We supply robot kits to schools and clubs, which build them up and add their own controllers and sensors.
We need a four-wheel-drive robot chassis, sold as a kit, with its drives, batteries and motor control.

1. Volume: 3,000 kits a year. The maker is a small plastics shop. It will not pay for a mould for any piece needed fewer than 10,000 times a year. Our customers do the final assembly with hand tools and without soldering.
2. It carries 0.5 kg. With that load it climbs a 10 degree ramp without a time limit, reaches 0.6 m/s on the level and turns on the spot, also on a floor with a friction of 0.8.
3. Ready to run, without an upper deck: at most 200 mm wide, 260 mm long, 90 mm high and 600 g with batteries. Ground clearance at least 15 mm.
4. It runs on 6 V from batteries that any shop sells. Batteries put in backwards must do no harm.
5. Drives and wheels must interchange with the hobby pattern that schools own. Drive body: 22.5 mm high, 18.8 mm thick, two M3 holes 17.5 mm apart on a line 20.6 mm from the output axis. Shaft: 36.8 mm from tip to tip, 5.4 mm round, 3.6 mm across flats 7.9 mm long.
6. Our upper deck has four M3 holes at 75.4 x 188.6 mm and sits 30 mm from the chassis.
7. An Arduino Uno R3 fits on its four standard holes. There are spare openings for users' own parts and leads.
8. It obeys an infrared handset or a serial line, and stops when commands cease. One switch cuts all drives.
9. It can stand on a bench with its wheels free, so that the drives can be tried.
10. It is used indoors on dry floors, and survives running into a wall at full speed.
11. A drive opens with hand tools for lessons. We must be able to supply each plastic piece of it as a spare.

## Design

**What one wheel has to do**

1. *Loads.* I allow 518 g for the chassis. With 0.5 kg aboard it weighs 1.018 x 9.81 = 9.99 N, or 2.50 N a wheel. The wheels are 67 mm in diameter. I assume a rolling resistance of 0.04.
   - Ramp: 9.99 x (sin 10° + 0.04 cos 10°) / 4 x 0.0335 = 0.018 N m a wheel.
   - Spin on the spot: the tyres scrub sideways. With axles 164 mm apart and wheels 154 mm apart, each needs 0.8 x 2.50 x 82/112.4 x 0.0335 = 0.049 N m, or 0.052 with rolling resistance.
   - Wall: I take 40 N on one wheel, an estimate still to be tested and probably low. Laden, at 0.85 m/s, the chassis brings 0.5 x 1.018 x 0.85² = 0.37 J. Two tyres that each give 3.7 mm before they bottom on their rims would push with 0.37/0.0037 = 100 N each.

2. *Four motors, no steering.* The two sides run at different speeds. A steered axle adds a linkage and cannot turn on the spot. One motor a side, with a belt to the second wheel, would need 0.036 N m on the ramp. That is more than the 0.027 N m that the chosen drive bears for good.

**Which side of the plate the drives go**

3. *Drives below, cells and electronics above.* The axles lie 13.3 mm from the plate's lower face. The lowest points are the motor brackets, 27.5 mm below the plate, which leaves 33.5 + 13.3 - 27.5 = 19.3 mm of clearance. With the plate under the drives, its underside would be 17.2 mm up and the bracket ends only 12 mm, short of 15.

4. *Spacers double as bench legs.* Four 30 mm brass spacers carry the upper deck. Turned over, the chassis stands on them with its tyres 12.8 mm off the bench. The cells, which reach 15.8 + 3 = 18.8 mm from the plate, stay clear.

5. *Plate.* It is 3 mm acrylic, 204 x 126 mm. At 3,000 a year it may not have a mould, and a laser cuts every opening in one pass. The wheels carry the payload over a span of 164 mm, which gives 4.9 x 164/4 = 201 N mm. Even across the row of three 10.5 mm holes that is at most 201/142 = 1.4 MPa. Tripled at a hole's edge it is about 4 MPa, under the 10 MPa or so that acrylic bears for long. The tyres reach 13.5 mm past the plate at each end, so they meet a wall first. Rows of round holes and two hexagons serve users' parts; the cell holder covers most of the round ones in one half. It also covers one of the Uno's four holes, and flat on the plate it would leave the Uno only three screws. It therefore stands on a sheet of the same acrylic, in which an opening takes the 2.4 mm head of an ordinary M3 screw with 0.6 mm to spare. One end has a shallow recess.

**Fixing the drives to a flat sheet**

6. *T-shaped tabs from the same sheet.* Two tabs grip each drive, and two M3 x 30 screws pass through all three. Each tab's neck sits in a notch and its crossbar hooks on the far side. Bent metal brackets would need a second material and their own screws. The plate's web between two notches is 18.86 mm wide and the drive 18.8 mm, so the screws draw the tabs against the web, which sets the wheel straight. The ground's push acts 20.6 mm to one side of the tabs, so each bears on one shoulder and on the opposite end of its crossbar. Acrylic is brittle, so the neck's corners have round reliefs.

**Turning 12,000 rpm into walking pace**

7. *Motor and ratio.* I buy a 130-frame brushed motor: 6 V, 12,000 rpm, 0.15 A idle, 1.2 A stalled. Through 48:1 the wheel turns at 250 rpm, or 0.88 m/s. Stalled, the drive gives 0.095 N m. At the 0.45 A that the winding bears for good it gives 0.095 x (0.45 - 0.15)/(1.2 - 0.15) = 0.027 N m, against 0.018 on the ramp. A ratio of 120:1 would spin more easily but reach only 0.35 m/s. Even 65:1 gives just 0.63 m/s on 6 V, and would fall below 0.6 as the cells run down. Complete bought gearmotors fit the pattern, but their mouldings are not sold singly as spares.

8. *Four meshes on two parallel axes.* The ratio is 26/8 x 36/9 x 27/18 x 32/13 = 48. The last three pairs each add up to 45 teeth. At module 0.5 they share one distance of 11.25 mm, so one pin and the axle carry every gear after the motor's pinion. A crown gear turns the drive through the right angle and, unlike a bevel, does not depend on how far its pinion is pressed on. The largest gear is 18.9 mm over its tips, in a room 19.9 mm high.

9. *Gear materials.* Nylon runs on acetal in the first three meshes. The last is acetal on acetal, since the output gear is one piece with the wheel seat. Its teeth carry 0.095/0.008 = 12 N at stall. I estimate 34 MPa there, about half of acetal's yield, to be tested.

10. *Axle with a steel core.* At the start of the flats the wall blow bends the shaft with 40 x 16.75 = 670 N mm. Solid acetal would see 670 x 1.8/17.9 = 67 MPa, about its yield. A hardened 2 mm pin therefore joins two acetal ends and takes most of the bending. The output gear drives the wheel through one moulding, so the pin carries none of the drive's torque.

11. *Plain bearings.* The axle runs in the ABS shells. The wheel-side bore is only about 1.0 mm long between its chamfer and the outer face. It carries about 5 N at full payload, or 5/7.2 = 0.7 MPa. At 250 rpm that needs no ball bearing.

**Wheels that push on by hand**

12. *Rim and tyre.* The glass-filled nylon rim has two thin jaws, 0.09 mm closer than the shaft's flats. I estimate a push of 40 N. The rubber tyre snaps between two flanges and stays about 2% stretched.

**Power, control and leads**

13. *Supply.* Four AA cells give 6 V. Motors at rated load draw 4 x 0.45 = 1.8 A. A resettable fuse holds 3 A and trips at 5 A.

14. *Driver board.* It sits on foam strips beside the cell holder. The slide switch works a transistor that feeds all four bridges, and a second transistor blocks a set put in backwards. One cell reversed among four would still leave 4.5 - 1.5 = 3 V, which would charge that cell until it might burst. Ribs in the holder therefore stand 0.5 mm ahead of its plus contacts. A cell's pole, raised by at least 1 mm, reaches the contact between them. The flat end of a reversed cell stops on the ribs, and the circuit stays open. The controller listens to the handset or the serial socket. It stops 0.3 s after the last command, and when a motor has drawn over 0.65 A for 2 s.

15. *Leads.* Each motor's pair runs through a slot in the plate to a keyed plug. No lead crosses a moving joint.

**Making**

- Plate, holder sheet and eight tabs: laser-cut from 3 mm acrylic.
- Shells, gears, shaft ends, straps and rims: injection moulded, 12,000 or more of each a year. The shells part at their joint face, with 0.6 degree draft.
- Tyres: compression moulded in natural rubber.
- Driver board: two layers, all parts on one side.
- Bought: motors, steel pins, screws, nuts, spacers, cell holder, cells, plugs, sockets, switch and foam strips.

**Assembly**

1. The maker presses the gear pin into the base shell, then adds the crown gear, the inner shaft with its core, and the second and third gears.
2. The output shaft is pressed onto the core down to a 0.2 mm feeler, so the core's length tolerance sets no end play. Grease, cover and two screws follow.
3. The motor slides in with its pinion and a strap hooks over it. Its leads are soldered on, and so are the cell holder's.
4. The customer fits the spacers, then the cell holder on its sheet with two M3 x 12 screws, then the tabs. An Uno, where one is wanted, is screwed on before the holder. Each plug goes through its slot before its drive is set between the tabs and screwed.
5. Board, plugs, cells and wheels follow. A thumb backs the shaft's inner end while the wheel goes on.

**Check against the brief**

| Need | Verdict |
|---|---|
| 1 Volume, moulds, assembly | Met; no moulded piece is needed fewer than 12,000 times a year |
| 2 Ramp | Met by calculation: 0.018 of 0.027 N m |
| 2 Speed | Met by calculation: 0.88 x (1 - 0.0033/0.095) = 0.85 m/s at 6 V |
| 2 Turn on the spot | Not shown even on fresh cells: an estimated 0.053 N m against 0.052, and for only 2 s. Missed on half-used cells, where it must turn in an arc. The drives need a longer motor of the same section, with less resistance at the same speed, and the controller a higher limit, both to be worked out on half-used cells. The controller must also hold a stall to today's 1.2 A, or it will load the gears harder |
| 3 Size | Met: 179.5 x 231 x 79.8 mm |
| 3 Mass, clearance | Met: an estimated 518 g; 19.3 mm |
| 4 Supply | Met at 6 V; by its sizes the holder keeps a reversed cell 0.5 mm off the plus contact; reversed cells to be tested |
| 5 Hobby pattern | Met in the sizes given; the wheel's grip to be tested |
| 6 Upper deck | Met: 30 mm spacers at 75.4 x 188.6 mm |
| 7 Uno, openings | Met by the sizes: all four holes take screws, one of them with its 2.4 mm head in the 3 mm sheet under the cell holder; an Uno to be tried. It sits on the drives' side of the plate. Seven round holes in the half without the cell holder stay free |
| 8 Control | To be tested |
| 9 Bench | Met: tyres 12.8 mm off the bench |
| 10 Wall | Not shown: the blow may reach 100 N, not 40. The shaft and the tabs' necks must be worked out for that, then tested |
| 11 Opening, spares | Met; changing the second gear, a shaft end, the base shell or the motor pinion means pulling a press fit apart |

Weak spots:
- A laden spin draws an estimated 0.15 + 1.05 x 0.052/0.095 = 0.72 A a motor. That is over the controller's limit of 0.65 A, which ends the spin after 2 s. This stays open until the motor and that limit change.
- The tyres pass the plate's edge by 0.95 mm, and the rims end 0.2 mm short of the drives' screw heads, before any play. What play and the sheet's tolerance leave of both gaps must be worked out before release.
- If a drive's clamp on the plate slips, the 0.2 mm of play in its tabs' necks lets it pitch by about 0.9 degrees.
- The hub's grip is small beside moulding tolerance, so its mould core must be tuned on first shots.
- Under the upper deck the cells have 30 - 18.8 = 11.2 mm above them, and must rise 15 - 1.5 = 13.5 mm to clear the holder's walls. Unless the deck is open there, it must come off to change them.

**Next**

All four hold up the release, and the model that follows doesn't have the second's motor and limits yet:
1. Try the ribbed cell holder with each cell reversed in turn.
2. Choose the motor, with 600 - 518 = 82 g to spare for all four, and the controller's limits. Recheck the output gear's teeth at stall, and the 3 A fuse against a spin's 4 x 0.72 = 2.9 A.
3. Screw an Uno to a trial plate with the cell holder raised on its sheet.
4. Work out the shaft and the tabs' necks for the 100 N blow, and what play and the sheet's tolerance leave of the wheels' gaps to the plate and the screw heads. Then run a laden chassis into a wall.

design.py (build123d, millimetres) builds the pieces and their assembly, and ends with product, the parts list, where each made piece names the folder of its shop programs. Its other words: bodies: what moves as one, the first standing still; joins: how the copies of a body hold; joints: a tree, each at 0 in the pose drawn; holds_by: the pair that keeps a setting, or hand, or load; flexible: thin and springy; stops: copies that meet at the end of a range; couples: gears, screws, belts and cables; cables: drawn only; order: each copy with the way it comes from, and how far; show: about six seconds of the product at work; yearly: how many are made in a year; spec: the ratings, loads, sizes and flows of such a product; drives: what moves each axis; tools: tool points with their payload; tolerances: datums, sizes and fits that matter, by piece. Part 1 of 2:

FILE: design.py
"""Four-wheel-drive robot chassis, motor side up on its four spacers, without its second deck."""

import math

from build123d import *


UP = (Align.CENTER, Align.CENTER, Align.MIN)
DOWN = (Align.CENTER, Align.CENTER, Align.MAX)
FROM_LEFT = (Align.MIN, Align.CENTER)
FROM_BELOW = (Align.CENTER, Align.MIN)
FROM_ABOVE = (Align.CENTER, Align.MAX)
DRAFT = 0.6
LEAD_IN = 0.3

# Motor plate
SHEET = 3
PLATE_L, PLATE_W, PLATE_CHAMFER = 204, 126, 10
RECESS_DEPTH, RECESS_MOUTH, RECESS_FLOOR = 6, 64, 46
ROW_PITCH = 25.5
HOLE_ROWS = [(10.5, 3, 17.8), (8, 3, 25.3), (5, 4, 20)]  # diameter, count and pitch, from the middle outward
HEX_AF, HEX_X = 12, 48
M3_CLEAR = 3.2
UNO_CORNER = (-34, -46.5)
UNO_HOLES = [(14, 2.5), (15.3, 50.7), (66.1, 7.6), (66.1, 35.5)]  # Arduino Uno R3 mounting pattern
SPACER_X, SPACER_Y = 37.7, 94.3
LEAD_SLOT_W, LEAD_SLOT_L, LEAD_SLOT_R, LEAD_SLOT_AT = 5.4, 7, 1, 42  # beneath each motor, measured from the axle; its plug passes

# Tabs
TAB_W, TAB_H, TAB_R = 10, 27.5, 1
NECK_W, CROSSBAR_W, CROSSBAR_H = 7.6, 16, 5
SHOULDER_RELIEF_R, SHOULDER_LAND, CROSSBAR_RELIEF_R = 0.75, 0.8, 1.5
SLOT_PLAY, NOTCH_DEPTH, INNER_NOTCH_DEPTH, NOTCH_RELIEF_R = 0.2, 4, 1.5, 0.5
NECK_H = SHEET + SLOT_PLAY
WEB_GRIP = 0.06  # the web between two notches is wider than the gearbox by this

# Gearbox: x from the output axis toward the motor, z along the output axis toward the wheel
BOX_H, BOX_T, NOSE, NOSE_R, BOX_WALL, BOX_EDGE_R = 22.5, 18.8, 11.2, 4.5, 1.3, 0.5
MOTOR_X = 25.8
CRADLE_END, CRADLE_R, CRADLE_FLAT, MOTOR_PLAY = 36.8, 11.2, 8.7, 0.1
SHUT_OFF = 3  # the cradle's end leans, since the mould's halves shut on each other there
LUG_L, LUG_W, LUG_T, LUG_HOLE_D = 5, 5, 2.6, 2.6
MOUNT_X, MOUNT_PITCH = 20.6, 17.5
HOOK_X, HOOK_L, HOOK_W, HOOK_REACH, HOOK_GAP, HOOK_T = 30.5, 2.8, 4.6, 1.2, 1.1, 1.1
PIP_D, PIP_H = 4.2, 1.8
CORNER_BOSS_R, PEG_BOSS_R = 2.6, 2
PEGS = [(-8.3, 8.3), (24, 9.2)]
PEG_D, PEG_L, PEG_PLAY = 1.6, 3, 0.1
SHELL_SCREW_X, SHELL_SCREW_Y, SHELL_SCREW_Z = 23.1, 5.5, 7.6
SHELL_SCREW_D, SHELL_SCREW_L, SHELL_SCREW_HEAD_D, SHELL_SCREW_HEAD_H = 1.7, 14, 3.2, 1.4
PILOT_D = 1.2
PIN_D, PIN_L, PIN_FOOT, PIN_BOSS_D = 2, 18, -8.3, 4.4
PIN_GRIP, PIN_PLAY = 0.03, 0.04  # in the base shell and in the cover
DOWEL_ROOM = 0.6  # past the end of the gear pin and of the shaft core, whose standards allow 0.5 on the length
SHAFT_BOSS_D, MOTOR_BOSS_PLAY = 7.7, 0.04
FLOOR_Z = BOX_T / 2 - BOX_WALL

# Gear train, 48:1 in four meshes
MODULE, PRESSURE_ANGLE, BACKLASH = 0.5, 20, 0.1
PINION_TEETH, CROWN_TEETH = 8, 26
CROWN_PINION_TEETH, SECOND_TEETH = 9, 36
SECOND_PINION_TEETH, THIRD_TEETH = 18, 27
THIRD_PINION_TEETH, OUTPUT_TEETH = 13, 32
PINION_SHIFT, CROWN_PINION_SHIFT, THIRD_PINION_SHIFT = 0.35, 0.4, 0.3
# In modules. The two smallest pinions meet long teeth, so that contact is unbroken with all bearing play taken up.
SMALL_ADDENDUM, CROWN_ADDENDUM, SECOND_ADDENDUM, TIP_CLEARANCE = 0.95, 1.05, 1.3, 0.25
PIN_X = MODULE * (CROWN_PINION_TEETH + SECOND_TEETH) / 2
RUN_PLAY, END_PLAY = 0.15, 0.1
PIN_BORE = PIN_D + 0.1
CROWN_Z, CROWN_DISC_T, CROWN_RING_IN, CROWN_RING_OUT = -4.6, 1.2, 6.35, 7.2
SECOND_Z, SECOND_FACE = -1, 2.5
THIRD_Z, THIRD_FACE = 3.3, 1.8
OUTPUT_Z, OUTPUT_FACE = 5.5, 2.3
GEAR_HUB_D, GEAR_RIM, WEB_RECESS = 4.8, 1.4, 0.6  # the gate's stub lies in the recess between hub and rim
PINION_L, PINION_END, PINION_GRIP = 6, 1, 0.06

# Output shaft: the TT wheel standard, 5.4 round and 3.6 across flats
SHAFT_D, SHAFT_AF, SHAFT_L, FLAT_L, TIP_HOLE_D = 5.4, 3.6, 36.8, 7.9, 1.4
JOURNAL_D, JOURNAL_END, COLLAR_D = 7.2, 9.8, 9
INNER_COLLAR_D, INNER_COLLAR_T = 7.2, 1.2
SHAFT_CORE_L, SHAFT_CORE_Z, SHAFT_CORE_GRIP = 30, -13, 0.04  # the hardened pin that joins the two plastic ends
INNER_COLLAR_Z = SECOND_Z - END_PLAY - INNER_COLLAR_T

# Motor, 130 frame: z along its shaft, front face at 0, solder tags on +y
MOTOR_D, MOTOR_AF, CAN_L, CAN_WALL, CAP_L, CAP_R = 20, 15, 20, 0.5, 5, 2.5
FRONT_BOSS_D, FRONT_BOSS_L, REAR_BOSS_D, REAR_BOSS_L, REAR_BOSS_FLAT = 6, 1.6, 10, 2.3, 3.8
ROTOR_SHAFT_D, ROTOR_FRONT, ROTOR_REAR = 2, 9.5, -28.2
KEY_W, KEY_L, CAN_TAB_W = 4.6, 2, 2
TAG_Z, TAG_W, TAG_X, TAG_T = -21.8, 2.4, 5.8, 0.3
CORE_D, CORE_Z, CORE_L, MAGNET_L, AIR_GAP = 12.6, -13, 8.5, 12, 0.3
COMMUTATOR_D, COMMUTATOR_Z, COMMUTATOR_L, BUSH_D, BUSH_PLAY = 3.6, -23.4, 6, 4.6, 0.03
MOTOR_END = MOTOR_X + CAN_L + CAP_L

# Strap
STRAP_T, STRAP_W, STRAP_BEND_R, STRAP_RING_D = 0.8, 8, 4, 15.4
STRAP_STRETCH = 0.4  # drawn into the hooks by this, it keeps the motor against the bulkhead
PADDLE_X, PADDLE_L, PADDLE_W, WINDOW_L, WINDOW_W = 27.6, 10.4, 11, 5.3, 6

# Wheel: z along the axle, outward, from the middle of the tyre
RIM_W, FLANGE_R, FLANGE_T, RIM_EDGE_R = 24.5, 27, 1.5, 0.5
LIP_R, LIP_STEP, WELL_R, LEDGE_R, LEDGE_Z = 25.4, 0.6, 23.8, 22.4, 7.8
SEAT_R, BARREL_R, BARREL_MOUTH_R = 25.8, 23.9, 24.3
SPOKES, SPOKE_TIP_W, SPOKE_FLARE, SPOKE_BACK_Z, SPOKE_WALL, SPOKE_ROOT_R = 5, 6, 10, 4.5, 1.4, 6
SPOKE_NOSE_R, SPOKE_NOSE_Z, SPOKE_FOOT_R = 21.6, 11, 23.3  # a spoke stands proud of the ledge and ends in a ramp
DISH_D, DISH_FLOOR_D, DISH_DEPTH, CAP_D, CAP_H = 18, 13.5, 4, 9, 0.8
HUB_D, HUB_OUT = 11.25, 4.5
SOCKET_PLAY, JAW_GRIP, JAW_R, JAW_T, POCKET_R = 0.06, 0.09, 25, 0.85, 4.2
RIB_T, RIB_H = 1.2, 6
TYRE_D, TYRE_W, CROWN_DROP, TREAD_DEPTH, TREAD_W = 67, 25.8, 1.8, 0.8, 23.6
TYRE_WALL, BEAD_W, BEAD_GRIP = 2, 2.2, 0.6
TREAD_PITCHES, CROSS_GROOVE, BLOCK_R = 27, 1.4, 0.6
TREAD_ROWS = [(0.9, 3.6, 0.2, 1.1), (4.7, 7.3, 0.9, 0.1), (8.4, 12.8, -0.4, -2)]  # from z, to z, and the block's lead at each

# Fasteners: ISO 7045 and ISO 10642 screws, ISO 4032 nuts, hexagon spacers
M3, PAN_D, PAN_H, NUT_AF, NUT_H = 3, 5.6, 2.4, 5.5, 2.4
SUNK_D, KEY_AF, KEY_DEPTH = 6.72, 2, 1.1
MOTOR_SCREW_L, HOLDER_SCREW_L = 30, 12
SPACER_L, SPACER_AF, STUD_L, SPACER_THREAD_L = 30, 4.7, 6, 8

# Cell holder for four IEC LR6 (AA) cells
HOLDER_Y, HOLDER_SCREW_X = -52, 23  # the screws lie against the inner edges of two 8 mm holes, where the nuts bear
HOLDER_L, HOLDER_W, HOLDER_H, HOLDER_FLOOR, HOLDER_WALL = 58, 62.5, 15, 1.5, 1.2
HOLDER_BOSS_D, HOLDER_BOSS_H = 8.4, 2  # countersunk, so that no head stands near a cell
CELL_D, CELL_L, CELL_PITCH, BAY_D, CLIP_H = 14.3, 50.3, 15, 14.7, 11.8
CONTACT_T, CONTACT_W, STUD_H, SPRING_SQUEEZE = 0.3, 7, 0.6, 0.3
POLE_RIB_H, POLE_RIB_W, POLE_GAP = STUD_H + 0.5, 2, 6  # a raised pole passes between the ribs, a reversed cell's flat end does not
CELL_Z = HOLDER_FLOOR + CELL_D / 2
CONTACT_X = HOLDER_L / 2 - HOLDER_WALL
SPRING_L = 2 * (CONTACT_X - CONTACT_T) - STUD_H - CELL_L + SPRING_SQUEEZE

# Driver board and its leads
BOARD_L, BOARD_W, BOARD_T, BOARD_R, BOARD_Y = 76, 32, 1.6, 2, 8.5
PAD_L, PAD_W, PAD_T, PAD_ROWS = 56, 7, 2, (5, -12)
ACCESS_D = 7  # passes the screw or nut of the one Uno hole that lies under the board
ACCESS_AT = (-UNO_CORNER[0] - UNO_HOLES[1][0], UNO_CORNER[1] + UNO_HOLES[1][1] - BOARD_Y)
SOCKET_X, MOTOR_SOCKET_Y = BOARD_L / 2 - 0.8, 10.4
COMMAND_AT, COMMAND_SOCKET, COMMAND_PLUG = (-3, -10), (11.95, 5, 6.6), (9.8, 3.4, 4.8)  # JST PH, four ways, top entry
SWITCH_AT, SWITCH_CASE, SWITCH_KNOB, SWITCH_TRAVEL = (3, 12.5), (8.6, 4.3, 4.7), (2, 2, 4), 2  # C&K OS102011MS2Q
SWITCH_PIN_PITCH, SWITCH_PIN_D, SWITCH_LUG_PITCH, SWITCH_LUG_D = 2, 0.8, 8.2, 1.5
CLIP_HOLE_D, CLIP_BACK, CLIP_PITCH = 2.41, 4.6, 7.3  # for the solder clips of the Micro-Fit socket
PH_SOCKET, PH_PLUG, PH_PITCH = (6, 7.9, 5.5), (6.9, 5.8, 4.3), 2  # JST PH, two ways
FIT_SOCKET, FIT_PLUG, FIT_PITCH = (9.9, 9.65, 4.4), (14, 6.85, 3.2), 3  # Molex Micro-Fit 3.0, two ways
PLUG_DEPTH = 0.7  # share of a socket's length that its plug enters
PLUG_GRIP = 0.04
MOTOR_LEAD_D, CELL_LEAD_D = 1.1, 1.4

# Layout
PLATE_TOP = SPACER_L + SHEET
AXLE_Y, AXLE_RISE = 82, 13.3
AXLE_Z = PLATE_TOP + AXLE_RISE
BOX_X = PLATE_W / 2 - NOTCH_DEPTH - BOX_T / 2
TAB_Y = AXLE_Y - MOUNT_X
WHEEL_Z = SHAFT_L / 2 - FLAT_L + HUB_OUT + RIM_W / 2
DRIVES = {"front left": (-1, -1, 56), "front right": (1, -1, 20), "rear right": (1, 1, 6), "rear left": (-1, 1, -6)}  # side, end, wheel angle
MESHES = [-OUTPUT_TEETH / THIRD_PINION_TEETH, -THIRD_TEETH / SECOND_PINION_TEETH, -SECOND_TEETH / CROWN_PINION_TEETH, -CROWN_TEETH / PINION_TEETH]


def tan(degrees):
    return math.tan(math.radians(degrees))


def polar(radius, angle):
    return radius * math.cos(angle), radius * math.sin(angle)


def both_sides(x, y):
    return [(x, y), (x, -y)]


def drafted_pin(d, height, z=0, mode=Mode.ADD):
    """A boss or core pin of diameter d at z that narrows toward z + height."""
    tip = d / 2 - abs(height) * tan(DRAFT)
    with Locations(Location((0, 0, z), (180 * (height < 0), 0, 0))):
        Cone(d / 2, tip, abs(height), align=UP, mode=mode)


def cored_hole(d, z=BOX_T / 2):
    """A hole in a half shell, d across at z, that opens toward the joint face."""
    drafted_pin(d + 2 * z * tan(DRAFT), z, mode=Mode.SUBTRACT)


def lead_in(d, z, way, width=LEAD_IN):
    """The chamfer at the mouth of a bore of diameter d that runs from z along way, 1 or -1."""
    with Locations(Location((0, 0, z), (180 * (way < 0), 0, 0))):
        Cone(d / 2 + width, d / 2 - width, 2 * LEAD_IN, align=UP, mode=Mode.SUBTRACT)


def flatted(d, across_flats):
    """A circle with two flats that face along y."""
    with BuildSketch() as section:
        Circle(d / 2)
        Rectangle(d + 1, across_flats, mode=Mode.INTERSECT)
    return section.sketch


# ---------------------------------------------------------------- chassis


def plate_holes():
    """Centre and diameter of each round hole."""
    holes = [((k - (count - 1) / 2) * pitch, end * row * ROW_PITCH, d) for row, (d, count, pitch) in enumerate(HOLE_ROWS, 1) for end in (-1, 1) for k in range(count)]
    holes += [(UNO_CORNER[0] + x, UNO_CORNER[1] + y, M3_CLEAR) for x, y in UNO_HOLES]
    return holes + [(side * SPACER_X, end * SPACER_Y, M3_CLEAR) for side, end, _ in DRIVES.values()]


def make_motor_plate():
    with BuildPart() as plate:
        with BuildSketch() as outline:
            Rectangle(PLATE_W, PLATE_L)
            chamfer(outline.vertices(), PLATE_CHAMFER)
            front, floor = -PLATE_L / 2, RECESS_DEPTH - PLATE_L / 2
            Polygon((-RECESS_MOUTH / 2, front), (RECESS_MOUTH / 2, front), (RECESS_FLOOR / 2, floor), (-RECESS_FLOOR / 2, floor), align=None, mode=Mode.SUBTRACT)
            for x, y, d in plate_holes():
                with Locations((x, y)):
                    Circle(d / 2, mode=Mode.SUBTRACT)
            with GridLocations(2 * HEX_X, 0, 2, 1):
                RegularPolygon(HEX_AF / 2, 6, major_radius=False, rotation=30, mode=Mode.SUBTRACT)
            with GridLocations(2 * BOX_X, 2 * (AXLE_Y - LEAD_SLOT_AT), 2, 2):
                RectangleRounded(LEAD_SLOT_W, LEAD_SLOT_L, LEAD_SLOT_R, mode=Mode.SUBTRACT)
            # Each neck sits in a notch, and the motor screws draw both against the web between, which sets the wheel straight
            # The outer tab slides in from the edge. The inner one comes up through a slot and slides outward.
            neck_room, web = NECK_W + SLOT_PLAY, BOX_T + WEB_GRIP
            with GridLocations(2 * BOX_X + web + NOTCH_DEPTH, 2 * TAB_Y, 2, 2):
                Rectangle(NOTCH_DEPTH, neck_room, mode=Mode.SUBTRACT)
            with GridLocations(2 * BOX_X - web - SHEET, 2 * TAB_Y, 2, 2):
                Rectangle(SHEET, neck_room, mode=Mode.SUBTRACT)
            with GridLocations(2 * (BOX_X - INNER_NOTCH_DEPTH) - BOX_T - SHEET, 2 * TAB_Y, 2, 2):
                Rectangle(SHEET + SLOT_PLAY, TAB_W + SLOT_PLAY, mode=Mode.SUBTRACT)
            with GridLocations(2 * BOX_X, 2 * TAB_Y, 2, 2), GridLocations(web + NOTCH_RELIEF_R, neck_room - NOTCH_RELIEF_R, 2, 2):
                Circle(NOTCH_RELIEF_R, mode=Mode.SUBTRACT)
        extrude(amount=SHEET)
    return plate.part


def make_motor_tab():
    """Its shoulders, at y = 0, stand on the plate, and the crossbar hooks beneath. The neck has play for the sheet's thickness; the motor screws clamp it to the plate's web."""
    with BuildPart() as tab:
        with BuildSketch() as outline:
            Rectangle(TAB_W, TAB_H, align=FROM_BELOW)
            Rectangle(NECK_W, NECK_H, align=FROM_ABOVE)
            with Locations((0, -NECK_H)):
                Rectangle(CROSSBAR_W, CROSSBAR_H, align=FROM_ABOVE)
            levels = outline.vertices().group_by(Axis.Y)
            fillet(levels[0] + levels[-1], TAB_R)
            # Round reliefs keep cracks from starting in the neck's corners
            with Locations((0, -SHOULDER_RELIEF_R)), GridLocations(TAB_W - 2 * SHOULDER_LAND, 0, 2, 1):
                Circle(SHOULDER_RELIEF_R, mode=Mode.SUBTRACT)
            with Locations((0, -NECK_H)), GridLocations(NECK_W + 2 * CROSSBAR_RELIEF_R, 0, 2, 1):
                Circle(CROSSBAR_RELIEF_R, mode=Mode.SUBTRACT)
            with Locations((0, AXLE_RISE)), GridLocations(0, MOUNT_PITCH, 1, 2):
                Circle(M3_CLEAR / 2, mode=Mode.SUBTRACT)
        extrude(amount=SHEET)
    return tab.part


def make_holder_sheet():
    """Lies between the plate and the cell holder. Its opening takes the head of the one Uno screw beneath the holder."""
    with BuildPart() as sheet:
        with BuildSketch():
            RectangleRounded(HOLDER_L, HOLDER_W, HOLDER_WALL)
            with GridLocations(2 * HOLDER_SCREW_X, 0, 2, 1):
                Circle(M3_CLEAR / 2, mode=Mode.SUBTRACT)
            with Locations((UNO_CORNER[0] + UNO_HOLES[0][0], UNO_CORNER[1] + UNO_HOLES[0][1] - HOLDER_Y)):
                Circle(ACCESS_D / 2, mode=Mode.SUBTRACT)
        extrude(amount=SHEET)
    return sheet.part


# ---------------------------------------------------------------- gearbox shells and strap


def shell_skin(cover):
    """The outside of a half shell, from its joint face at z = 0."""
    with BuildPart() as skin:
        with BuildSketch() as plan:
            with Locations((-NOSE, 0)):
                Rectangle(NOSE + MOTOR_X, BOX_H, align=FROM_LEFT)
            fillet(plan.vertices().group_by(Axis.X)[0], NOSE_R)
        extrude(amount=BOX_T / 2, taper=DRAFT)
        fillet(skin.edges().group_by(Axis.Z)[-1], BOX_EDGE_R)
        # Motor cradle
        with BuildSketch(Plane.YZ.offset(MOTOR_X - BOX_WALL)):
            Circle(CRADLE_R)
            Rectangle(BOX_H, CRADLE_FLAT, align=FROM_BELOW, mode=Mode.INTERSECT)
        extrude(amount=CRADLE_END - MOTOR_X + BOX_WALL)
        split(bisect_by=Plane((CRADLE_END, 0, 0), z_dir=(-1, 0, -tan(SHUT_OFF))))
        # Nose lug
        with BuildSketch() as lug:
            with Locations((-NOSE - LUG_L, 0)):
                Rectangle(LUG_L + BOX_WALL / 2, LUG_W, align=FROM_LEFT)
            fillet(lug.vertices().group_by(Axis.X)[0], BOX_EDGE_R)
            with Locations((-NOSE - LUG_L / 2, 0)):
                Circle(LUG_HOLE_D / 2, mode=Mode.SUBTRACT)
        extrude(amount=LUG_T / 2)
        # Strap hook, with a ramp toward the motor's end
        under, top = CRADLE_FLAT + HOOK_GAP, CRADLE_FLAT + HOOK_GAP + HOOK_T
        with BuildSketch(Plane.XZ):
            Polygon((HOOK_X, CRADLE_FLAT), (HOOK_X + HOOK_L, CRADLE_FLAT), (HOOK_X + HOOK_T, top), (HOOK_X - HOOK_REACH, top), (HOOK_X - HOOK_REACH, under), (HOOK_X, under), align=None)
        extrude(amount=HOOK_W / 2, both=True)
        if cover:
            with Locations((PIN_X, 0)):
                drafted_pin(PIP_D, PIP_H, BOX_T / 2)
            with Locations(*both_sides(SHELL_SCREW_X, SHELL_SCREW_Y)), Locations((0, 0, SHELL_SCREW_Z)):
                Cylinder(SHELL_SCREW_HEAD_D / 2 + 0.1, BOX_T / 2, align=UP, mode=Mode.SUBTRACT)
    return skin.part


def hook_window():
    """The room under the hook's overhang, open to the inside of the cradle."""
    with BuildPart() as window:
        with Locations((HOOK_X - HOOK_REACH / 2, 0, CRADLE_FLAT + HOOK_GAP)):
            Box(HOOK_REACH, HOOK_W, HOOK_GAP + BOX_WALL, align=DOWN)
    return window.part


def shell_blank(cover):
    """What both half shells share: gear room, motor seat and mounting holes."""
    bulkhead = MOTOR_X - BOX_WALL
    with BuildPart() as room:
        with BuildSketch() as plan:
            with Locations((BOX_WALL - NOSE, 0)):
                Rectangle(NOSE + bulkhead - BOX_WALL, BOX_H - 2 * BOX_WALL, align=FROM_LEFT)
            fillet(plan.vertices().group_by(Axis.X)[0], NOSE_R - BOX_WALL)
        extrude(amount=FLOOR_Z, taper=DRAFT)
        with Locations(*both_sides(*PEGS[0])):
            drafted_pin(2 * PEG_BOSS_R, -FLOOR_Z, FLOOR_Z, Mode.SUBTRACT)
        with Locations(*both_sides(MOUNT_X, MOUNT_PITCH / 2), *both_sides(SHELL_SCREW_X, SHELL_SCREW_Y), *both_sides(*PEGS[1])):
            drafted_pin(2 * CORNER_BOSS_R, -FLOOR_Z, FLOOR_Z, Mode.SUBTRACT)
    with BuildPart() as seat:
        with BuildSketch(Plane.YZ.offset(bulkhead)):
            add(flatted(MOTOR_D + 2 * MOTOR_PLAY, MOTOR_AF + 2 * MOTOR_PLAY))
        extrude(amount=CRADLE_END)
        split(bisect_by=Plane((MOTOR_X, 0, MOTOR_AF / 2), z_dir=(1, 0, -tan(DRAFT))))
    with BuildPart() as shell:
        add(shell_skin(cover))
        add(room.part, mode=Mode.SUBTRACT)
        add(seat.part, mode=Mode.SUBTRACT)
        with BuildSketch(Plane.YZ.offset(bulkhead)):
            Circle((FRONT_BOSS_D + MOTOR_BOSS_PLAY) / 2)
        extrude(amount=BOX_WALL + 0.2, both=True, mode=Mode.SUBTRACT)
        add(hook_window(), mode=Mode.SUBTRACT)
        with Locations(*both_sides(MOUNT_X, MOUNT_PITCH / 2)):
            cored_hole(M3_CLEAR)
    return shell.part


def make_base_shell():
    """The inboard half: it carries the pin, the gears and the pegs."""
    with BuildPart() as shell:
        add(shell_blank(cover=False))
        drafted_pin(SHAFT_BOSS_D, END_PLAY - INNER_COLLAR_Z - FLOOR_Z, FLOOR_Z)
        cored_hole(SHAFT_D + RUN_PLAY)
        lead_in(SHAFT_D + RUN_PLAY + 2 * FLOOR_Z * tan(DRAFT), END_PLAY - INNER_COLLAR_Z, 1, LEAD_IN / 2)
        # The tooth force keeps the crown gear on this boss, which sets the depth of its mesh
        with Locations((PIN_X, 0)):
            drafted_pin(PIN_BOSS_D, -CROWN_Z - FLOOR_Z, FLOOR_Z)
            Cylinder((PIN_D - PIN_GRIP) / 2, -PIN_FOOT, align=UP, mode=Mode.SUBTRACT)
            lead_in(PIN_D - PIN_GRIP, -CROWN_Z, 1)
        with Locations(*both_sides(SHELL_SCREW_X, SHELL_SCREW_Y)):
            cored_hole(PILOT_D)
        with Locations(*[spot for peg in PEGS for spot in both_sides(*peg)]):
            Cylinder(PEG_D / 2, PEG_L, align=DOWN)
        chamfer(shell.edges().group_by(Axis.Z)[0], 0.3)
    return shell.part


def make_cover_shell():
    """The half toward the wheel: it takes the pegs, the pin's end and the screw heads."""
    with BuildPart() as shell:
        add(shell_blank(cover=True))
        Cylinder((JOURNAL_D + RUN_PLAY) / 2, BOX_T / 2, align=UP, mode=Mode.SUBTRACT)
        lead_in(JOURNAL_D + RUN_PLAY, FLOOR_Z, 1)
        with Locations((PIN_X, 0)):
            Cylinder((PIN_D + PIN_PLAY) / 2, PIN_FOOT + PIN_L + DOWEL_ROOM, align=UP, mode=Mode.SUBTRACT)
            lead_in(PIN_D + PIN_PLAY, FLOOR_Z, 1)
        with Locations(*both_sides(SHELL_SCREW_X, SHELL_SCREW_Y)):
            cored_hole(SHELL_SCREW_D + 0.1, SHELL_SCREW_Z)
        with Locations(*[spot for peg in PEGS for spot in both_sides(*peg)]):
            cored_hole(PEG_D + PEG_PLAY, PEG_L + 0.5)
            lead_in(PEG_D + PEG_PLAY, 0, 1)
    return shell.part


def strap_profile(offset, start=PADDLE_X):
    """The U of the strap's inside, grown by offset, in the gearbox's x and z. Its legs open by the draft."""
    bend_x, end, half = MOTOR_END - STRAP_BEND_R, MOTOR_END + offset, CRADLE_FLAT + offset
    mouth = half + (bend_x - start) * tan(DRAFT)
    with BuildSketch(Plane.XZ) as profile:
        Polygon((start, -mouth), (end, -half + (end - bend_x) * tan(DRAFT)), (end, half - (end - bend_x) * tan(DRAFT)), (start, mouth), align=None)
        fillet(profile.vertices().group_by(Axis.X)[-1], STRAP_BEND_R + offset)
    return profile.sketch


def make_motor_strap():
    with BuildPart() as outline:
        with BuildSketch(Plane.YZ.offset(MOTOR_END + STRAP_T)):
            Circle(STRAP_RING_D / 2)
            Rectangle(STRAP_W, BOX_H)
            Circle(REAR_BOSS_D / 2 + MOTOR_PLAY, mode=Mode.SUBTRACT)
        extrude(amount=PADDLE_X + PADDLE_L - MOTOR_END - STRAP_T)
        with BuildSketch() as paddle:
            with Locations((PADDLE_X, 0)):
                Rectangle(PADDLE_L, PADDLE_W, align=FROM_LEFT)
            fillet(paddle.vertices(), 1)
            with Locations((HOOK_X + STRAP_STRETCH, 0)):
                Rectangle(WINDOW_L - STRAP_STRETCH, WINDOW_W, align=FROM_LEFT, mode=Mode.SUBTRACT)
        extrude(amount=BOX_H / 2, both=True)
    with BuildPart() as strap:
        extrude(strap_profile(STRAP_T), amount=STRAP_RING_D, both=True)
        extrude(strap_profile(0), amount=STRAP_RING_D, both=True, mode=Mode.SUBTRACT)
        add(outline.part, mode=Mode.INTERSECT)
    return strap.part


# ---------------------------------------------------------------- gears


def half_tooth_angle(teeth, shift, radius):
    """Half the angle that an involute tooth fills at this radius, without backlash."""
    pressure = math.radians(PRESSURE_ANGLE)
    rolled = math.acos(min(MODULE * teeth / 2 * math.cos(pressure) / radius, 1))
    return (math.pi / 2 + 2 * shift * math.tan(pressure)) / teeth + math.tan(pressure) - pressure - math.tan(rolled) + rolled


def gear_outline(teeth, shift=0, addendum=1, mate_addendum=1, thinning=BACKLASH / 2):
    """Involute teeth, the first one on +x. The two smallest pinions leave all thinning to their mates."""
    pitch_r = MODULE * teeth / 2
    root_r, tip_r = pitch_r + MODULE * (shift - mate_addendum - TIP_CLEARANCE), pitch_r + MODULE * (shift + addendum)
    foot_r = max(root_r, pitch_r * math.cos(math.radians(PRESSURE_ANGLE)))
    radii = [foot_r + (tip_r - foot_r) * share for share in (0, 0.1, 0.3, 0.6, 1)]
    flank = [(r, half_tooth_angle(teeth, shift, r) - thinning / 2 / pitch_r) for r in radii]
    foot, tip, sunk_r = flank[0][1], flank[-1][1], root_r - MODULE / 5
    with BuildSketch() as tooth:
        with BuildLine():
            for way in (-1, 1):
                Spline([polar(r, way * angle) for r, angle in flank])
            ThreePointArc(polar(tip_r, -tip), (tip_r, 0), polar(tip_r, tip))
            Polyline(polar(foot_r, -foot), polar(sunk_r, -foot), polar(sunk_r, foot), polar(foot_r, foot))
        make_face()
    with BuildSketch() as outline:
        Circle(root_r)
        with PolarLocations(0, teeth):
            add(tooth.sketch)
    return outline.sketch


def crown_gap(radius):
    """The gap between two crown teeth at this radius: the rack that rolls with the motor pinion there."""
    rolling_r = radius * PINION_TEETH / CROWN_TEETH
    base_r = MODULE * PINION_TEETH / 2 * math.cos(math.radians(PRESSURE_ANGLE))
    slope = math.tan(math.acos(base_r / rolling_r))
    half = rolling_r * half_tooth_angle(PINION_TEETH, PINION_SHIFT, rolling_r) + BACKLASH / 2
    line = -MODULE * (PINION_TEETH / 2 + PINION_SHIFT)
    root, tip = line - MODULE * (SMALL_ADDENDUM + TIP_CLEARANCE), line + MODULE * CROWN_ADDENDUM
    # At the ring's inner end the tips are eased, to pass the pinion's roots
    low, high = half + (root + rolling_r) * slope, half + (tip + rolling_r) * max(slope, tan(PRESSURE_ANGLE))
    with BuildSketch(Plane.YZ.offset(radius)) as gap:
        Polygon((-low, root), (low, root), (high, tip), (-high, tip), align=None)
    return gap.sketch


def make_motor_pinion():
    """Its blind bore is a press fit on the knurled end of the 2 mm motor shaft, whose tip lies at z = 0."""
    with BuildPart() as pinion:
        with BuildSketch(Plane.XY.offset(PINION_END)):
            add(gear_outline(PINION_TEETH, PINION_SHIFT, SMALL_ADDENDUM, CROWN_ADDENDUM, thinning=0))
        extrude(amount=-PINION_L)
        Cylinder((ROTOR_SHAFT_D - PINION_GRIP) / 2, PINION_L, align=DOWN, mode=Mode.SUBTRACT)
        lead_in(ROTOR_SHAFT_D - PINION_GRIP, PINION_END - PINION_L, 1, LEAD_IN / 2)
    return pinion.part


def make_crown_gear():
    gap = loft([crown_gap(CROWN_RING_IN - 0.1), crown_gap(CROWN_RING_OUT + 0.05)], ruled=True)
    tips = -MODULE * (PINION_TEETH / 2 + PINION_SHIFT - CROWN_ADDENDUM)
    with BuildPart() as gear:
        with BuildSketch(Plane.XY.offset(CROWN_Z)):
            Circle(CROWN_RING_OUT)
        extrude(amount=tips - CROWN_Z)
        with BuildSketch(Plane.XY.offset(CROWN_Z + CROWN_DISC_T)):
            Circle(CROWN_RING_IN)
        extrude(amount=-CROWN_Z, mode=Mode.SUBTRACT)
        with PolarLocations(0, CROWN_TEETH):
            add(gap, mode=Mode.SUBTRACT)
        with BuildSketch(Plane.XY.offset(CROWN_Z + CROWN_DISC_T)):
            add(gear_outline(CROWN_PINION_TEETH, CROWN_PINION_SHIFT, SMALL_ADDENDUM, SECOND_ADDENDUM, thinning=0))
        extrude(amount=THIRD_Z - END_PLAY - CROWN_Z - CROWN_DISC_T)
        Hole(PIN_BORE / 2)
        lead_in(PIN_BORE, CROWN_Z, 1)
    return gear.part


def recess_r(teeth):
    return MODULE * teeth / 2 - MODULE - GEAR_RIM


def compound_gear(wheel, teeth, pinion, z, face, top):
    """A wheel from z upward, recessed in its back, and its pinion from there to top. It turns on a 2 mm steel pin."""
    with BuildPart() as gear:
        with BuildSketch(Plane.XY.offset(z)):
            add(wheel)
        extrude(amount=face)
        with BuildSketch(Plane.XY.offset(z + face)):
            add(pinion)
        extrude(amount=top - z - face)
        with BuildSketch(Plane.XY.offset(z)):
            Circle(recess_r(teeth))
            Circle(GEAR_HUB_D / 2, mode=Mode.SUBTRACT)
        extrude(amount=WEB_RECESS, mode=Mode.SUBTRACT)
        Cylinder(PIN_BORE / 2, BOX_T, mode=Mode.SUBTRACT)
        lead_in(PIN_BORE, z, 1)
    return gear.part


def make_second_gear():
    wheel = gear_outline(SECOND_TEETH, -CROWN_PINION_SHIFT, SECOND_ADDENDUM, thinning=BACKLASH)
    return compound_gear(wheel, SECOND_TEETH, gear_outline(SECOND_PINION_TEETH), SECOND_Z, SECOND_FACE, OUTPUT_Z - END_PLAY)


def make_third_gear():
    return compound_gear(gear_outline(THIRD_TEETH), THIRD_TEETH, gear_outline(THIRD_PINION_TEETH, THIRD_PINION_SHIFT), THIRD_Z, THIRD_FACE, FLOOR_Z - END_PLAY)


def shaft_end(way, root):
    """One flatted end of the axle, from z = root to its tip along way."""
    tip = way * SHAFT_L / 2
    with BuildPart() as end:
        with BuildSketch(Plane.XY.offset(root)):
            Circle(SHAFT_D / 2)
        extrude(amount=tip - root)
        with Locations((0, 0, tip - way * FLAT_L / 2)), GridLocations(0, SHAFT_AF + SHAFT_D, 1, 2):
            Box(SHAFT_D, SHAFT_D, FLAT_L, mode=Mode.SUBTRACT)
        chamfer(end.edges().group_by(Axis.Z)[-1 if way > 0 else 0], LEAD_IN)
    return end.part


def core_seat(mouth, way):
    """The press fit for the shaft's core, which stops on the step in the inner shaft and ends short of the one in the output shaft."""
    with Locations((0, 0, SHAFT_CORE_Z)):
        Cylinder((PIN_D - SHAFT_CORE_GRIP) / 2, SHAFT_CORE_L + DOWEL_ROOM, align=UP, mode=Mode.SUBTRACT)
    Cylinder(TIP_HOLE_D / 2, SHAFT_L, mode=Mode.SUBTRACT)
    lead_in(PIN_D - SHAFT_CORE_GRIP, mouth, way)


def make_output_shaft():
    """Gear and wheel seat are one moulding, so the core carries none of the drive's torque."""
    with BuildPart() as shaft:
        with BuildSketch(Plane.XY.offset(OUTPUT_Z)):
            Circle(JOURNAL_D / 2)
        extrude(amount=JOURNAL_END - OUTPUT_Z)
        chamfer(shaft.edges().group_by(Axis.Z)[-1], LEAD_IN)
        add(shaft_end(1, OUTPUT_Z))
        with BuildSketch(Plane.XY.offset(OUTPUT_Z)):
            add(gear_outline(OUTPUT_TEETH, -THIRD_PINION_SHIFT))
        extrude(amount=OUTPUT_FACE)
        with Locations((0, 0, OUTPUT_Z)):
            Cylinder(COLLAR_D / 2, FLOOR_Z - END_PLAY - OUTPUT_Z, align=UP)
        core_seat(OUTPUT_Z, 1)
    return shaft.part


def make_inner_shaft():
    """The axle's bare end. It runs in the base shell and holds the core, on which the second gear turns."""
    with BuildPart() as shaft:
        add(shaft_end(-1, INNER_COLLAR_Z))
        with Locations((0, 0, INNER_COLLAR_Z)):
            Cylinder(INNER_COLLAR_D / 2, INNER_COLLAR_T, align=UP)
        core_seat(INNER_COLLAR_Z + INNER_COLLAR_T, -1)
    return shaft.part


# ---------------------------------------------------------------- wheel


def spoke_window():
    """The opening between two spokes, about +x, at the back of the spokes."""
    half = math.pi / SPOKES
    end_r = SPOKE_FOOT_R + 0.1
    x, y = polar(end_r, half - math.asin(SPOKE_TIP_W / 2 / end_r))
    with BuildSketch() as window:
        with BuildLine():
            Polyline((x, -y), (x - y / math.tan(half + math.radians(SPOKE_FLARE)), 0), (x, y))
            ThreePointArc((x, y), (end_r, 0), (x, -y))
        make_face()
        fillet(window.vertices().sort_by(Axis.X)[0], SPOKE_ROOT_R)
    return window.sketch


def spoke_openings():
    """The five windows, less the ledge that runs round inside the lip."""
    with BuildPart() as openings:
        with BuildSketch(Plane.XY.offset(SPOKE_BACK_Z)), PolarLocations(0, SPOKES, start_angle=180 / SPOKES):
            add(spoke_window())
        extrude(amount=RIM_W / 2, taper=-1)
        with BuildSketch(Plane.XZ):
            Polygon((LEDGE_R - 0.1, SPOKE_BACK_Z), (FLANGE_R, SPOKE_BACK_Z), (FLANGE_R, LEDGE_Z), (LEDGE_R, LEDGE_Z), align=None)
        revolve(axis=Axis.Z, mode=Mode.SUBTRACT)
    return openings.part


def spoke_hollow():
    """The room behind the face of the wheel; a wall stays round each window."""
    face, dish_z, hub_r = RIM_W / 2 - SPOKE_WALL, RIM_W / 2 - DISH_DEPTH - SPOKE_WALL, HUB_D / 2 + 0.2
    with BuildPart() as hollow:
        with BuildSketch(Plane.XZ):
            with BuildLine():
                crest, end = (DISH_D / 2 + SPOKE_WALL * 0.6, face), (SPOKE_NOSE_R - SPOKE_WALL * 0.6, SPOKE_NOSE_Z - SPOKE_WALL)
                Polyline(end, (SPOKE_FOOT_R - SPOKE_WALL * 0.6, LEDGE_Z - SPOKE_WALL), (BARREL_R - 0.1, LEDGE_Z - SPOKE_WALL), (BARREL_R, SPOKE_BACK_Z), (hub_r, SPOKE_BACK_Z), (hub_r + 0.1, dish_z), (DISH_FLOOR_D / 2 + SPOKE_WALL * 0.6, dish_z), crest)
                TangentArc(crest, end, tangent=(1, 0))
            make_face()
        revolve(axis=Axis.Z)
        with BuildSketch(Plane.XY.offset(SPOKE_BACK_Z)), PolarLocations(0, SPOKES, start_angle=180 / SPOKES):
            add(offset(spoke_window(), SPOKE_WALL, mode=Mode.PRIVATE))
        extrude(amount=face, taper=-1, mode=Mode.SUBTRACT)
    return hollow.part


def spoke_rib():
    """Along the middle of a spoke's back, rising toward the barrel."""
    start, end, top = DISH_D / 2 - SPOKE_WALL, SEAT_R - 1, LEDGE_Z - SPOKE_WALL / 2
    with BuildPart() as rib:
        with BuildSketch(Plane.XY.offset(RIM_W / 2)), Locations((HUB_D / 2 - 1, 0)):
            Rectangle(end - HUB_D / 2 + 1, RIB_T + 0.2, align=FROM_LEFT)
        extrude(amount=-RIM_W, taper=DRAFT)
        with BuildSketch(Plane.XZ):
            Polygon((0, SPOKE_BACK_Z), (end - 2 * RIB_H, SPOKE_BACK_Z), (end, SPOKE_BACK_Z - RIB_H), (end, top), (SPOKE_FOOT_R - SPOKE_WALL / 3, top), (SPOKE_NOSE_R - SPOKE_WALL / 3, SPOKE_NOSE_Z - SPOKE_WALL / 3),
                    (DISH_D / 2 + SPOKE_WALL, RIM_W / 2 - SPOKE_WALL / 3), (start, RIM_W / 2 - DISH_DEPTH - SPOKE_WALL / 2), (0, RIM_W / 2 - DISH_DEPTH - SPOKE_WALL / 2), align=None)
        extrude(amount=RIB_T, both=True, mode=Mode.INTERSECT)
    return rib.part


def hub_socket(grown=0):
    """The section of the socket for the TT shaft: its round sides guide, and only its crowned flats grip."""
    with BuildSketch() as socket:
        Circle((SHAFT_D + SOCKET_PLAY) / 2 + grown)
        with GridLocations(0, SHAFT_AF - JAW_GRIP + 2 * JAW_R, 1, 2):
            Circle(JAW_R - grown, mode=Mode.SUBTRACT)
    return socket.sketch


def jaw_pocket(shrunk=0):
    with BuildSketch() as pocket:
        Circle(POCKET_R - shrunk)
        with Locations((0, SHAFT_AF / 2 + JAW_T + shrunk)):
            Rectangle(HUB_D, HUB_D, align=FROM_BELOW, mode=Mode.INTERSECT)
        fillet(pocket.vertices(), 0.4 - shrunk)
    return pocket.sketch


def make_rim():
    face, flange = RIM_W / 2, RIM_W / 2 - FLANGE_T
    hub_end, dish_z = -face - HUB_OUT, face - DISH_DEPTH
    pocket = loft([Pos(0, 0, hub_end) * jaw_pocket(), Pos(0, 0, hub_end + FLAT_L) * jaw_pocket(FLAT_L * tan(DRAFT))], ruled=True)
    with BuildPart() as rim:
        with BuildSketch(Plane.XZ) as section:
            with BuildLine():
                crest, nose, step = (DISH_D / 2 + SPOKE_WALL, face), (SPOKE_NOSE_R, SPOKE_NOSE_Z), face - LIP_STEP
                Polyline((0, hub_end), (0, dish_z + CAP_H), (CAP_D / 2 - CAP_H, dish_z + CAP_H), (CAP_D / 2, dish_z), (DISH_FLOOR_D / 2, dish_z), (DISH_D / 2, face), crest)
                TangentArc(crest, nose, tangent=(1, 0))
                Polyline(nose, (SPOKE_FOOT_R, LEDGE_Z), (WELL_R - 0.1, LEDGE_Z), (WELL_R, step), (LIP_R - LIP_STEP / 2, step), (LIP_R, face),
                         (FLANGE_R, face), (FLANGE_R, flange), (SEAT_R, flange), (SEAT_R, -flange),
                         (FLANGE_R, -flange), (FLANGE_R, -face), (BARREL_MOUTH_R + 0.6, -face), (BARREL_MOUTH_R, 0.8 - face), (BARREL_R, SPOKE_BACK_Z),
                         (HUB_D / 2 + 0.2, SPOKE_BACK_Z), (HUB_D / 2 - 0.2, hub_end), (0, hub_end))
            make_face()
            fillet([v for v in section.vertices().group_by(Axis.X)[-1] if abs(v.Y) > flange + RIM_EDGE_R], RIM_EDGE_R)
        revolve(axis=Axis.Z)
        add(spoke_hollow(), mode=Mode.SUBTRACT)
        add(spoke_openings(), mode=Mode.SUBTRACT)
        rib = spoke_rib()
        with PolarLocations(0, SPOKES):
            add(rib)
        chamfer(rim.edges().group_by(Axis.Z)[0], LEAD_IN)
        # The socket, with a lead-in, cored on toward the face
        loft([Pos(0, 0, hub_end) * hub_socket(LEAD_IN / 2), Pos(0, 0, hub_end + LEAD_IN) * hub_socket()], ruled=True, mode=Mode.SUBTRACT)
        extrude(Pos(0, 0, hub_end) * hub_socket(), amount=FLAT_L, mode=Mode.SUBTRACT)
        extrude(Pos(0, 0, hub_end + FLAT_L) * hub_socket(), amount=dish_z - SPOKE_WALL - hub_end - FLAT_L, taper=DRAFT, mode=Mode.SUBTRACT)
        # A pocket behind each crowned flat leaves a thin jaw that springs on the shaft
        with PolarLocations(0, 2):
            add(pocket, mode=Mode.SUBTRACT)
    return rim.part


def make_tyre():
    crown_r, bead_r, bead_z = TYRE_D / 2 - TREAD_DEPTH, SEAT_R - BEAD_GRIP, RIM_W / 2 - FLANGE_T
    shoulder_r, shoulder_z = crown_r - CROWN_DROP, TREAD_W / 2
    with BuildPart() as blocks:
        with BuildSketch(Plane.XZ):
            with BuildLine():
                top, foot = (shoulder_r + TREAD_DEPTH, shoulder_z - 0.3), (shoulder_r - 0.3, shoulder_z - 0.1)
                ThreePointArc((top[0], -top[1]), (TYRE_D / 2, 0), top)
                Polyline(top, foot, (foot[0], -foot[1]), (top[0], -top[1]))
            make_face()
        revolve(axis=Axis.Z)
        half = (math.pi * TYRE_D / TREAD_PITCHES - CROSS_GROOVE) / 2
        with BuildSketch(Plane.YZ) as pattern:
            with PolarLocations(0, 2):
                for a, b, lead_a, lead_b in TREAD_ROWS:
                    Polygon((lead_a - half, a), (lead_a + half, a), (lead_b + half, b), (lead_b - half, b), align=None)
            fillet(pattern.vertices(), BLOCK_R)
        extrude(amount=TYRE_D, mode=Mode.INTERSECT)
    with BuildPart() as tyre:
        with BuildSketch(Plane.XZ):
            with BuildLine():
                inner_r, inner_z = shoulder_r - TYRE_WALL + 0.5, shoulder_z - TYRE_WALL
                for way in (-1, 1):
                    Polyline((inner_r, way * inner_z), (FLANGE_R + 1, way * inner_z), (FLANGE_R, way * (bead_z - BEAD_W)), (bead_r, way * (bead_z - BEAD_W)), (bead_r, way * bead_z), (FLANGE_R, way * bead_z), (FLANGE_R, way * RIM_W / 2))
                    ThreePointArc((FLANGE_R, way * RIM_W / 2), (FLANGE_R + 1.6, way * TYRE_W / 2), (shoulder_r, way * shoulder_z))
                ThreePointArc((shoulder_r, -shoulder_z), (crown_r, 0), (shoulder_r, shoulder_z))
                ThreePointArc((inner_r, -inner_z), (crown_r - TYRE_WALL, 0), (inner_r, inner_z))
            make_face()
        revolve(axis=Axis.Z)
        with PolarLocations(0, TREAD_PITCHES):
            add(blocks.part)
    return tyre.part


# ---------------------------------------------------------------- motor, a bought unit


def make_motor_can():
    with BuildPart() as can:
        extrude(flatted(MOTOR_D, MOTOR_AF), amount=-CAN_L)
        fillet(can.edges().group_by(Axis.Z)[-1], 0.8)
        with BuildSketch(Plane.XY.offset(-CAN_WALL)):
            add(flatted(MOTOR_D - 2 * CAN_WALL, MOTOR_AF - 2 * CAN_WALL))
        extrude(amount=-CAN_L, mode=Mode.SUBTRACT)
        Cylinder(FRONT_BOSS_D / 2, FRONT_BOSS_L, align=UP)
        Hole(BUSH_D / 2)
        # Notches for the cap's keys, and between them the tabs that hold the cap
        with Locations((0, 0, -CAN_L)):
            Box(MOTOR_D, KEY_W, KEY_L, align=UP, mode=Mode.SUBTRACT)
        with BuildSketch(Plane.XY.offset(KEY_L - CAN_L)):
            Circle(MOTOR_D / 2)
            Circle(MOTOR_D / 2 - CAN_WALL, mode=Mode.SUBTRACT)
            Rectangle(MOTOR_D + 1, CAN_TAB_W, mode=Mode.INTERSECT)
        extrude(amount=-1.5 * KEY_L)
    return can.part


def make_motor_cap():
    rear = -CAN_L - CAP_L
    with BuildPart() as cap:
        with BuildSketch(Plane.XY.offset(-CAN_L)):
            add(flatted(MOTOR_D, MOTOR_AF))
        extrude(amount=-CAP_L)
        fillet(cap.edges().group_by(Axis.Z)[0], CAP_R)
        with BuildSketch(Plane.XY.offset(-CAN_L)):
            Circle(MOTOR_D / 2)
            Circle(MOTOR_D / 2 - 3 * CAN_WALL, mode=Mode.SUBTRACT)
            Rectangle(MOTOR_D + 1, KEY_W, mode=Mode.INTERSECT)
        extrude(amount=KEY_L)
        with BuildSketch(Plane.XY.offset(KEY_L - CAN_L)):
            Rectangle(MOTOR_D + 1, CAN_TAB_W)
            Circle(MOTOR_D / 2 - CAN_WALL, mode=Mode.SUBTRACT)
        extrude(amount=-KEY_L - CAP_L, mode=Mode.SUBTRACT)
        with BuildSketch(Plane.XY.offset(-CAN_L)):
            add(flatted(MOTOR_D - 6 * CAN_WALL, MOTOR_AF - 6 * CAN_WALL))
        extrude(amount=COMMUTATOR_Z - END_PLAY + CAN_L, mode=Mode.SUBTRACT)
        with BuildSketch(Plane.XY.offset(rear)):
            Circle(REAR_BOSS_D / 2)
            with Locations((0, REAR_BOSS_FLAT)):
                Rectangle(REAR_BOSS_D, REAR_BOSS_D, align=FROM_BELOW, mode=Mode.SUBTRACT)
        extrude(amount=-REAR_BOSS_L)
        fillet(cap.edges().group_by(Axis.Z)[0], 0.6)
        Cylinder((ROTOR_SHAFT_D + BUSH_PLAY) / 2, -2 * ROTOR_REAR, mode=Mode.SUBTRACT)
        # Seats of the two brushes
        with Locations((0, 0, TAG_Z)), GridLocations(COMMUTATOR_D + TAG_T, 0, 2, 1):
            Box(TAG_T, MOTOR_AF, TAG_W, align=(Align.CENTER, Align.MIN, Align.CENTER), mode=Mode.SUBTRACT)
    return cap.part


def make_motor_brush():
    """A leaf that lies on the commutator, bent over outside the cap into a solder tag."""
    leaf = COMMUTATOR_D / 2
    with BuildPart() as brush:
        with BuildSketch():
            Polygon((leaf, -2), (leaf + TAG_T, -2), (leaf + TAG_T, MOTOR_AF / 2), (TAG_X + TAG_W / 2, MOTOR_AF / 2), (TAG_X + TAG_W / 2, MOTOR_AF / 2 + TAG_T), (leaf, MOTOR_AF / 2 + TAG_T), align=None)
        extrude(amount=TAG_W / 2, both=True)
        with BuildSketch(Plane.XZ), Locations((TAG_X, 0)):
            Circle(MOTOR_LEAD_D / 2)
        extrude(amount=-MOTOR_AF, mode=Mode.SUBTRACT)
    return brush.part


def make_motor_magnet():
    with BuildPart() as magnet:
        with BuildSketch(Plane.XY.offset(CORE_Z + CORE_L / 2)):
            add(flatted(MOTOR_D - 2 * CAN_WALL, MOTOR_AF - 4 * CAN_WALL))
            Circle(CORE_D / 2 + AIR_GAP, mode=Mode.SUBTRACT)
            with Locations((MOTOR_D / 5, 0)):
                Rectangle(MOTOR_D, MOTOR_D, align=FROM_LEFT, mode=Mode.INTERSECT)
        extrude(amount=MAGNET_L / 2, both=True)
    return magnet.part


def make_motor_bush():
    with BuildPart() as bush:
        with BuildSketch(Plane.XY.offset(FRONT_BOSS_L)):
            Circle(BUSH_D / 2)
            Circle((ROTOR_SHAFT_D + BUSH_PLAY) / 2, mode=Mode.SUBTRACT)
        extrude(amount=-FRONT_BOSS_L - 2 * CAN_WALL)
    return bush.part


def rotor_poles():
    """The three-pole lamination."""
    with BuildSketch() as poles:
        Circle(CORE_D / 2)
        Circle(CORE_D / 2 - 0.9, mode=Mode.SUBTRACT)
        with PolarLocations(CORE_D / 2, 3, start_angle=60):
            Rectangle(3, 1.8, mode=Mode.SUBTRACT)
        with PolarLocations(0, 3):
            Rectangle(CORE_D / 2 - 0.5, 1.8, align=FROM_LEFT)
        Circle(COMMUTATOR_D / 2)
    return poles.sketch

def make_motor_rotor():
    with BuildPart() as rotor:
        with Locations((0, 0, ROTOR_REAR)):
            Cylinder(ROTOR_SHAFT_D / 2, ROTOR_FRONT - ROTOR_REAR, align=UP)
        chamfer(rotor.edges().filter_by(GeomType.CIRCLE), 0.2)
        with BuildSketch(Plane.XY.offset(CORE_Z)):
            add(rotor_poles())
        extrude(amount=CORE_L)
        with Locations((0, 0, -2 * CAN_WALL - END_PLAY)):
            Cylinder(COMMUTATOR_D / 2, 1, align=DOWN)
    return rotor.part


def make_motor_winding():
    """Three coils and the commutator that they are soldered to."""
    with BuildPart() as winding:
        with BuildSketch(Plane.YZ.offset(COMMUTATOR_D / 2)), Locations((0, CORE_Z + CORE_L / 2)):
            RectangleRounded(5.2, CORE_L + 3.4, 1.6)
            Rectangle(1.8, CORE_L, mode=Mode.SUBTRACT)
        coil = extrude(amount=2.8, mode=Mode.PRIVATE)
        with PolarLocations(0, 3):
            add(coil)
        with Locations((0, 0, COMMUTATOR_Z)):
            Cylinder(COMMUTATOR_D / 2, COMMUTATOR_L, align=UP)
        with Locations((0, 0, COMMUTATOR_Z + COMMUTATOR_L)):
            Cylinder(COMMUTATOR_D * 0.8, CORE_Z - 1 - COMMUTATOR_Z - COMMUTATOR_L, align=UP)
        Cylinder(ROTOR_SHAFT_D / 2, -2 * ROTOR_REAR, mode=Mode.SUBTRACT)
    return winding.part


# ---------------------------------------------------------------- standard parts


def pan_screw(d, length, head_d, head_h, point):
    with BuildPart() as screw:
        with BuildSketch(Plane.XZ):
            with BuildLine():
                Polyline((0.28 * head_d, head_h), (0, head_h), (0, -length), (point[0] / 2, -length), (d / 2, point[1] - length), (d / 2, 0), (head_d / 2, 0), (head_d / 2, 0.45 * head_h))
                TangentArc((head_d / 2, 0.45 * head_h), (0.28 * head_d, head_h), tangent=(0, 1))
            make_face()
        revolve(axis=Axis.Z)
        with BuildSketch(Plane.XZ) as slot:
            Polygon((-0.27 * head_d, head_h + 0.1), (-0.08 * head_d, 0.35 * head_h), (0.08 * head_d, 0.35 * head_h), (0.27 * head_d, head_h + 0.1), align=None)
        wing = extrude(slot.sketch, amount=0.06 * head_d, both=True, mode=Mode.PRIVATE)
        with PolarLocations(0, 2, angular_range=180):
            add(wing, mode=Mode.SUBTRACT)
    return screw.part


def make_motor_screw():
    return pan_screw(M3, MOTOR_SCREW_L, PAN_D, PAN_H, (2.3, 0.36))


def make_holder_screw():
    with BuildPart() as screw:
        Cylinder(M3 / 2, HOLDER_SCREW_L, align=DOWN)
        chamfer(screw.edges().group_by(Axis.Z)[0], LEAD_IN)
        Cone(M3 / 2, SUNK_D / 2, (SUNK_D - M3) / 2, align=DOWN)
        with BuildSketch():
            RegularPolygon(KEY_AF / 2, 6, major_radius=False)
        extrude(amount=-KEY_DEPTH, mode=Mode.SUBTRACT)
    return screw.part


def make_shell_screw():
    return pan_screw(SHELL_SCREW_D, SHELL_SCREW_L, SHELL_SCREW_HEAD_D, SHELL_SCREW_HEAD_H, (0.3, 1.36))


def make_nut():
    with BuildPart() as nut:
        Cylinder(NUT_AF / 2 + 0.6, NUT_H, align=UP)
        chamfer(nut.edges().filter_by(GeomType.CIRCLE), 0.55)
        with BuildSketch():
            RegularPolygon(NUT_AF / 2, 6, major_radius=False)
            Circle(M3 / 2, mode=Mode.SUBTRACT)
        extrude(amount=NUT_H, mode=Mode.INTERSECT)
    return nut.part


def make_spacer():
    with BuildPart() as spacer:
        with BuildSketch():
            RegularPolygon(SPACER_AF / 2, 6, major_radius=False)
        extrude(amount=-SPACER_L)
        Cylinder(M3 / 2, STUD_L, align=UP)
        chamfer(spacer.edges().group_by(Axis.Z)[-1], 0.35)
        with Locations((0, 0, -SPACER_L)):
            Cylinder(M3 / 2, SPACER_THREAD_L, align=UP, mode=Mode.SUBTRACT)
    return spacer.part


def dowel(d, length):
    with BuildPart() as pin:
        Cylinder(d / 2, length, align=UP)
        chamfer(pin.edges().filter_by(GeomType.CIRCLE), 0.2)
    return pin.part


def make_gear_pin():
    """Pressed into the base shell; the cover steadies its other end."""
    return dowel(PIN_D, PIN_L)


def make_shaft_core():
    return dowel(PIN_D, SHAFT_CORE_L)


# ---------------------------------------------------------------- supply and driver

CELL_ROWS = [(k - 1.5) * CELL_PITCH for k in range(4)]


def make_cell_holder():
    with BuildPart() as holder:
        Box(HOLDER_L, HOLDER_W, HOLDER_H, align=UP)
        fillet(holder.edges().filter_by(Axis.Z), HOLDER_WALL)
        with Locations((0, 0, HOLDER_FLOOR)):
            Box(HOLDER_L - 2 * HOLDER_WALL, HOLDER_W - 2 * HOLDER_WALL, HOLDER_H, align=UP, mode=Mode.SUBTRACT)
        # Clips that reach past the cells' middle
        Box(12, HOLDER_W, CLIP_H, align=UP)
        with BuildSketch(Plane.YZ), Locations(*[(y, HOLDER_FLOOR + BAY_D / 2) for y in CELL_ROWS]):
            Circle(BAY_D / 2)
        extrude(amount=CONTACT_X, both=True, mode=Mode.SUBTRACT)
        with BuildSketch(), GridLocations(HOLDER_L / 2, CELL_PITCH, 2, 4):
            Rectangle(15, 5)
        extrude(amount=HOLDER_FLOOR, mode=Mode.SUBTRACT)
        with Locations((0, 0, HOLDER_BOSS_H)), GridLocations(2 * HOLDER_SCREW_X, 0, 2, 1):
            Cylinder(HOLDER_BOSS_D / 2, HOLDER_BOSS_H, align=DOWN)
            CounterSinkHole(M3_CLEAR / 2, SUNK_D / 2, HOLDER_BOSS_H, counter_sink_angle=90)
        # Two ribs before each plus contact, open at the top for the cell's pole
        for end, y in zip(PLUS_WAYS, CELL_ROWS):
            with Locations((end * (CONTACT_X - CONTACT_T - POLE_RIB_H / 2), y, 0)), GridLocations(0, POLE_GAP + POLE_RIB_W, 1, 2):
                Box(POLE_RIB_H, POLE_RIB_W, CELL_Z + CONTACT_W / 2, align=UP)
        with Locations(*[Location((HOLDER_L / 2, y, CELL_Z), (0, 90, 0)) for y in (CELL_ROWS[0], CELL_ROWS[-1])]):
            Cylinder(1, HOLDER_WALL, align=DOWN, mode=Mode.SUBTRACT)
    return holder.part


def make_holder_link():
    """Joins two cells: a stud for the plus pole at -y, the seat of a spring at +y."""
    with BuildPart() as link:
        with BuildSketch():
            SlotCenterToCenter(CELL_PITCH, CONTACT_W, rotation=90)
        extrude(amount=CONTACT_T)
        with Locations((0, -CELL_PITCH / 2, CONTACT_T)):
            Cylinder(2, STUD_H, align=UP)
    return link.part
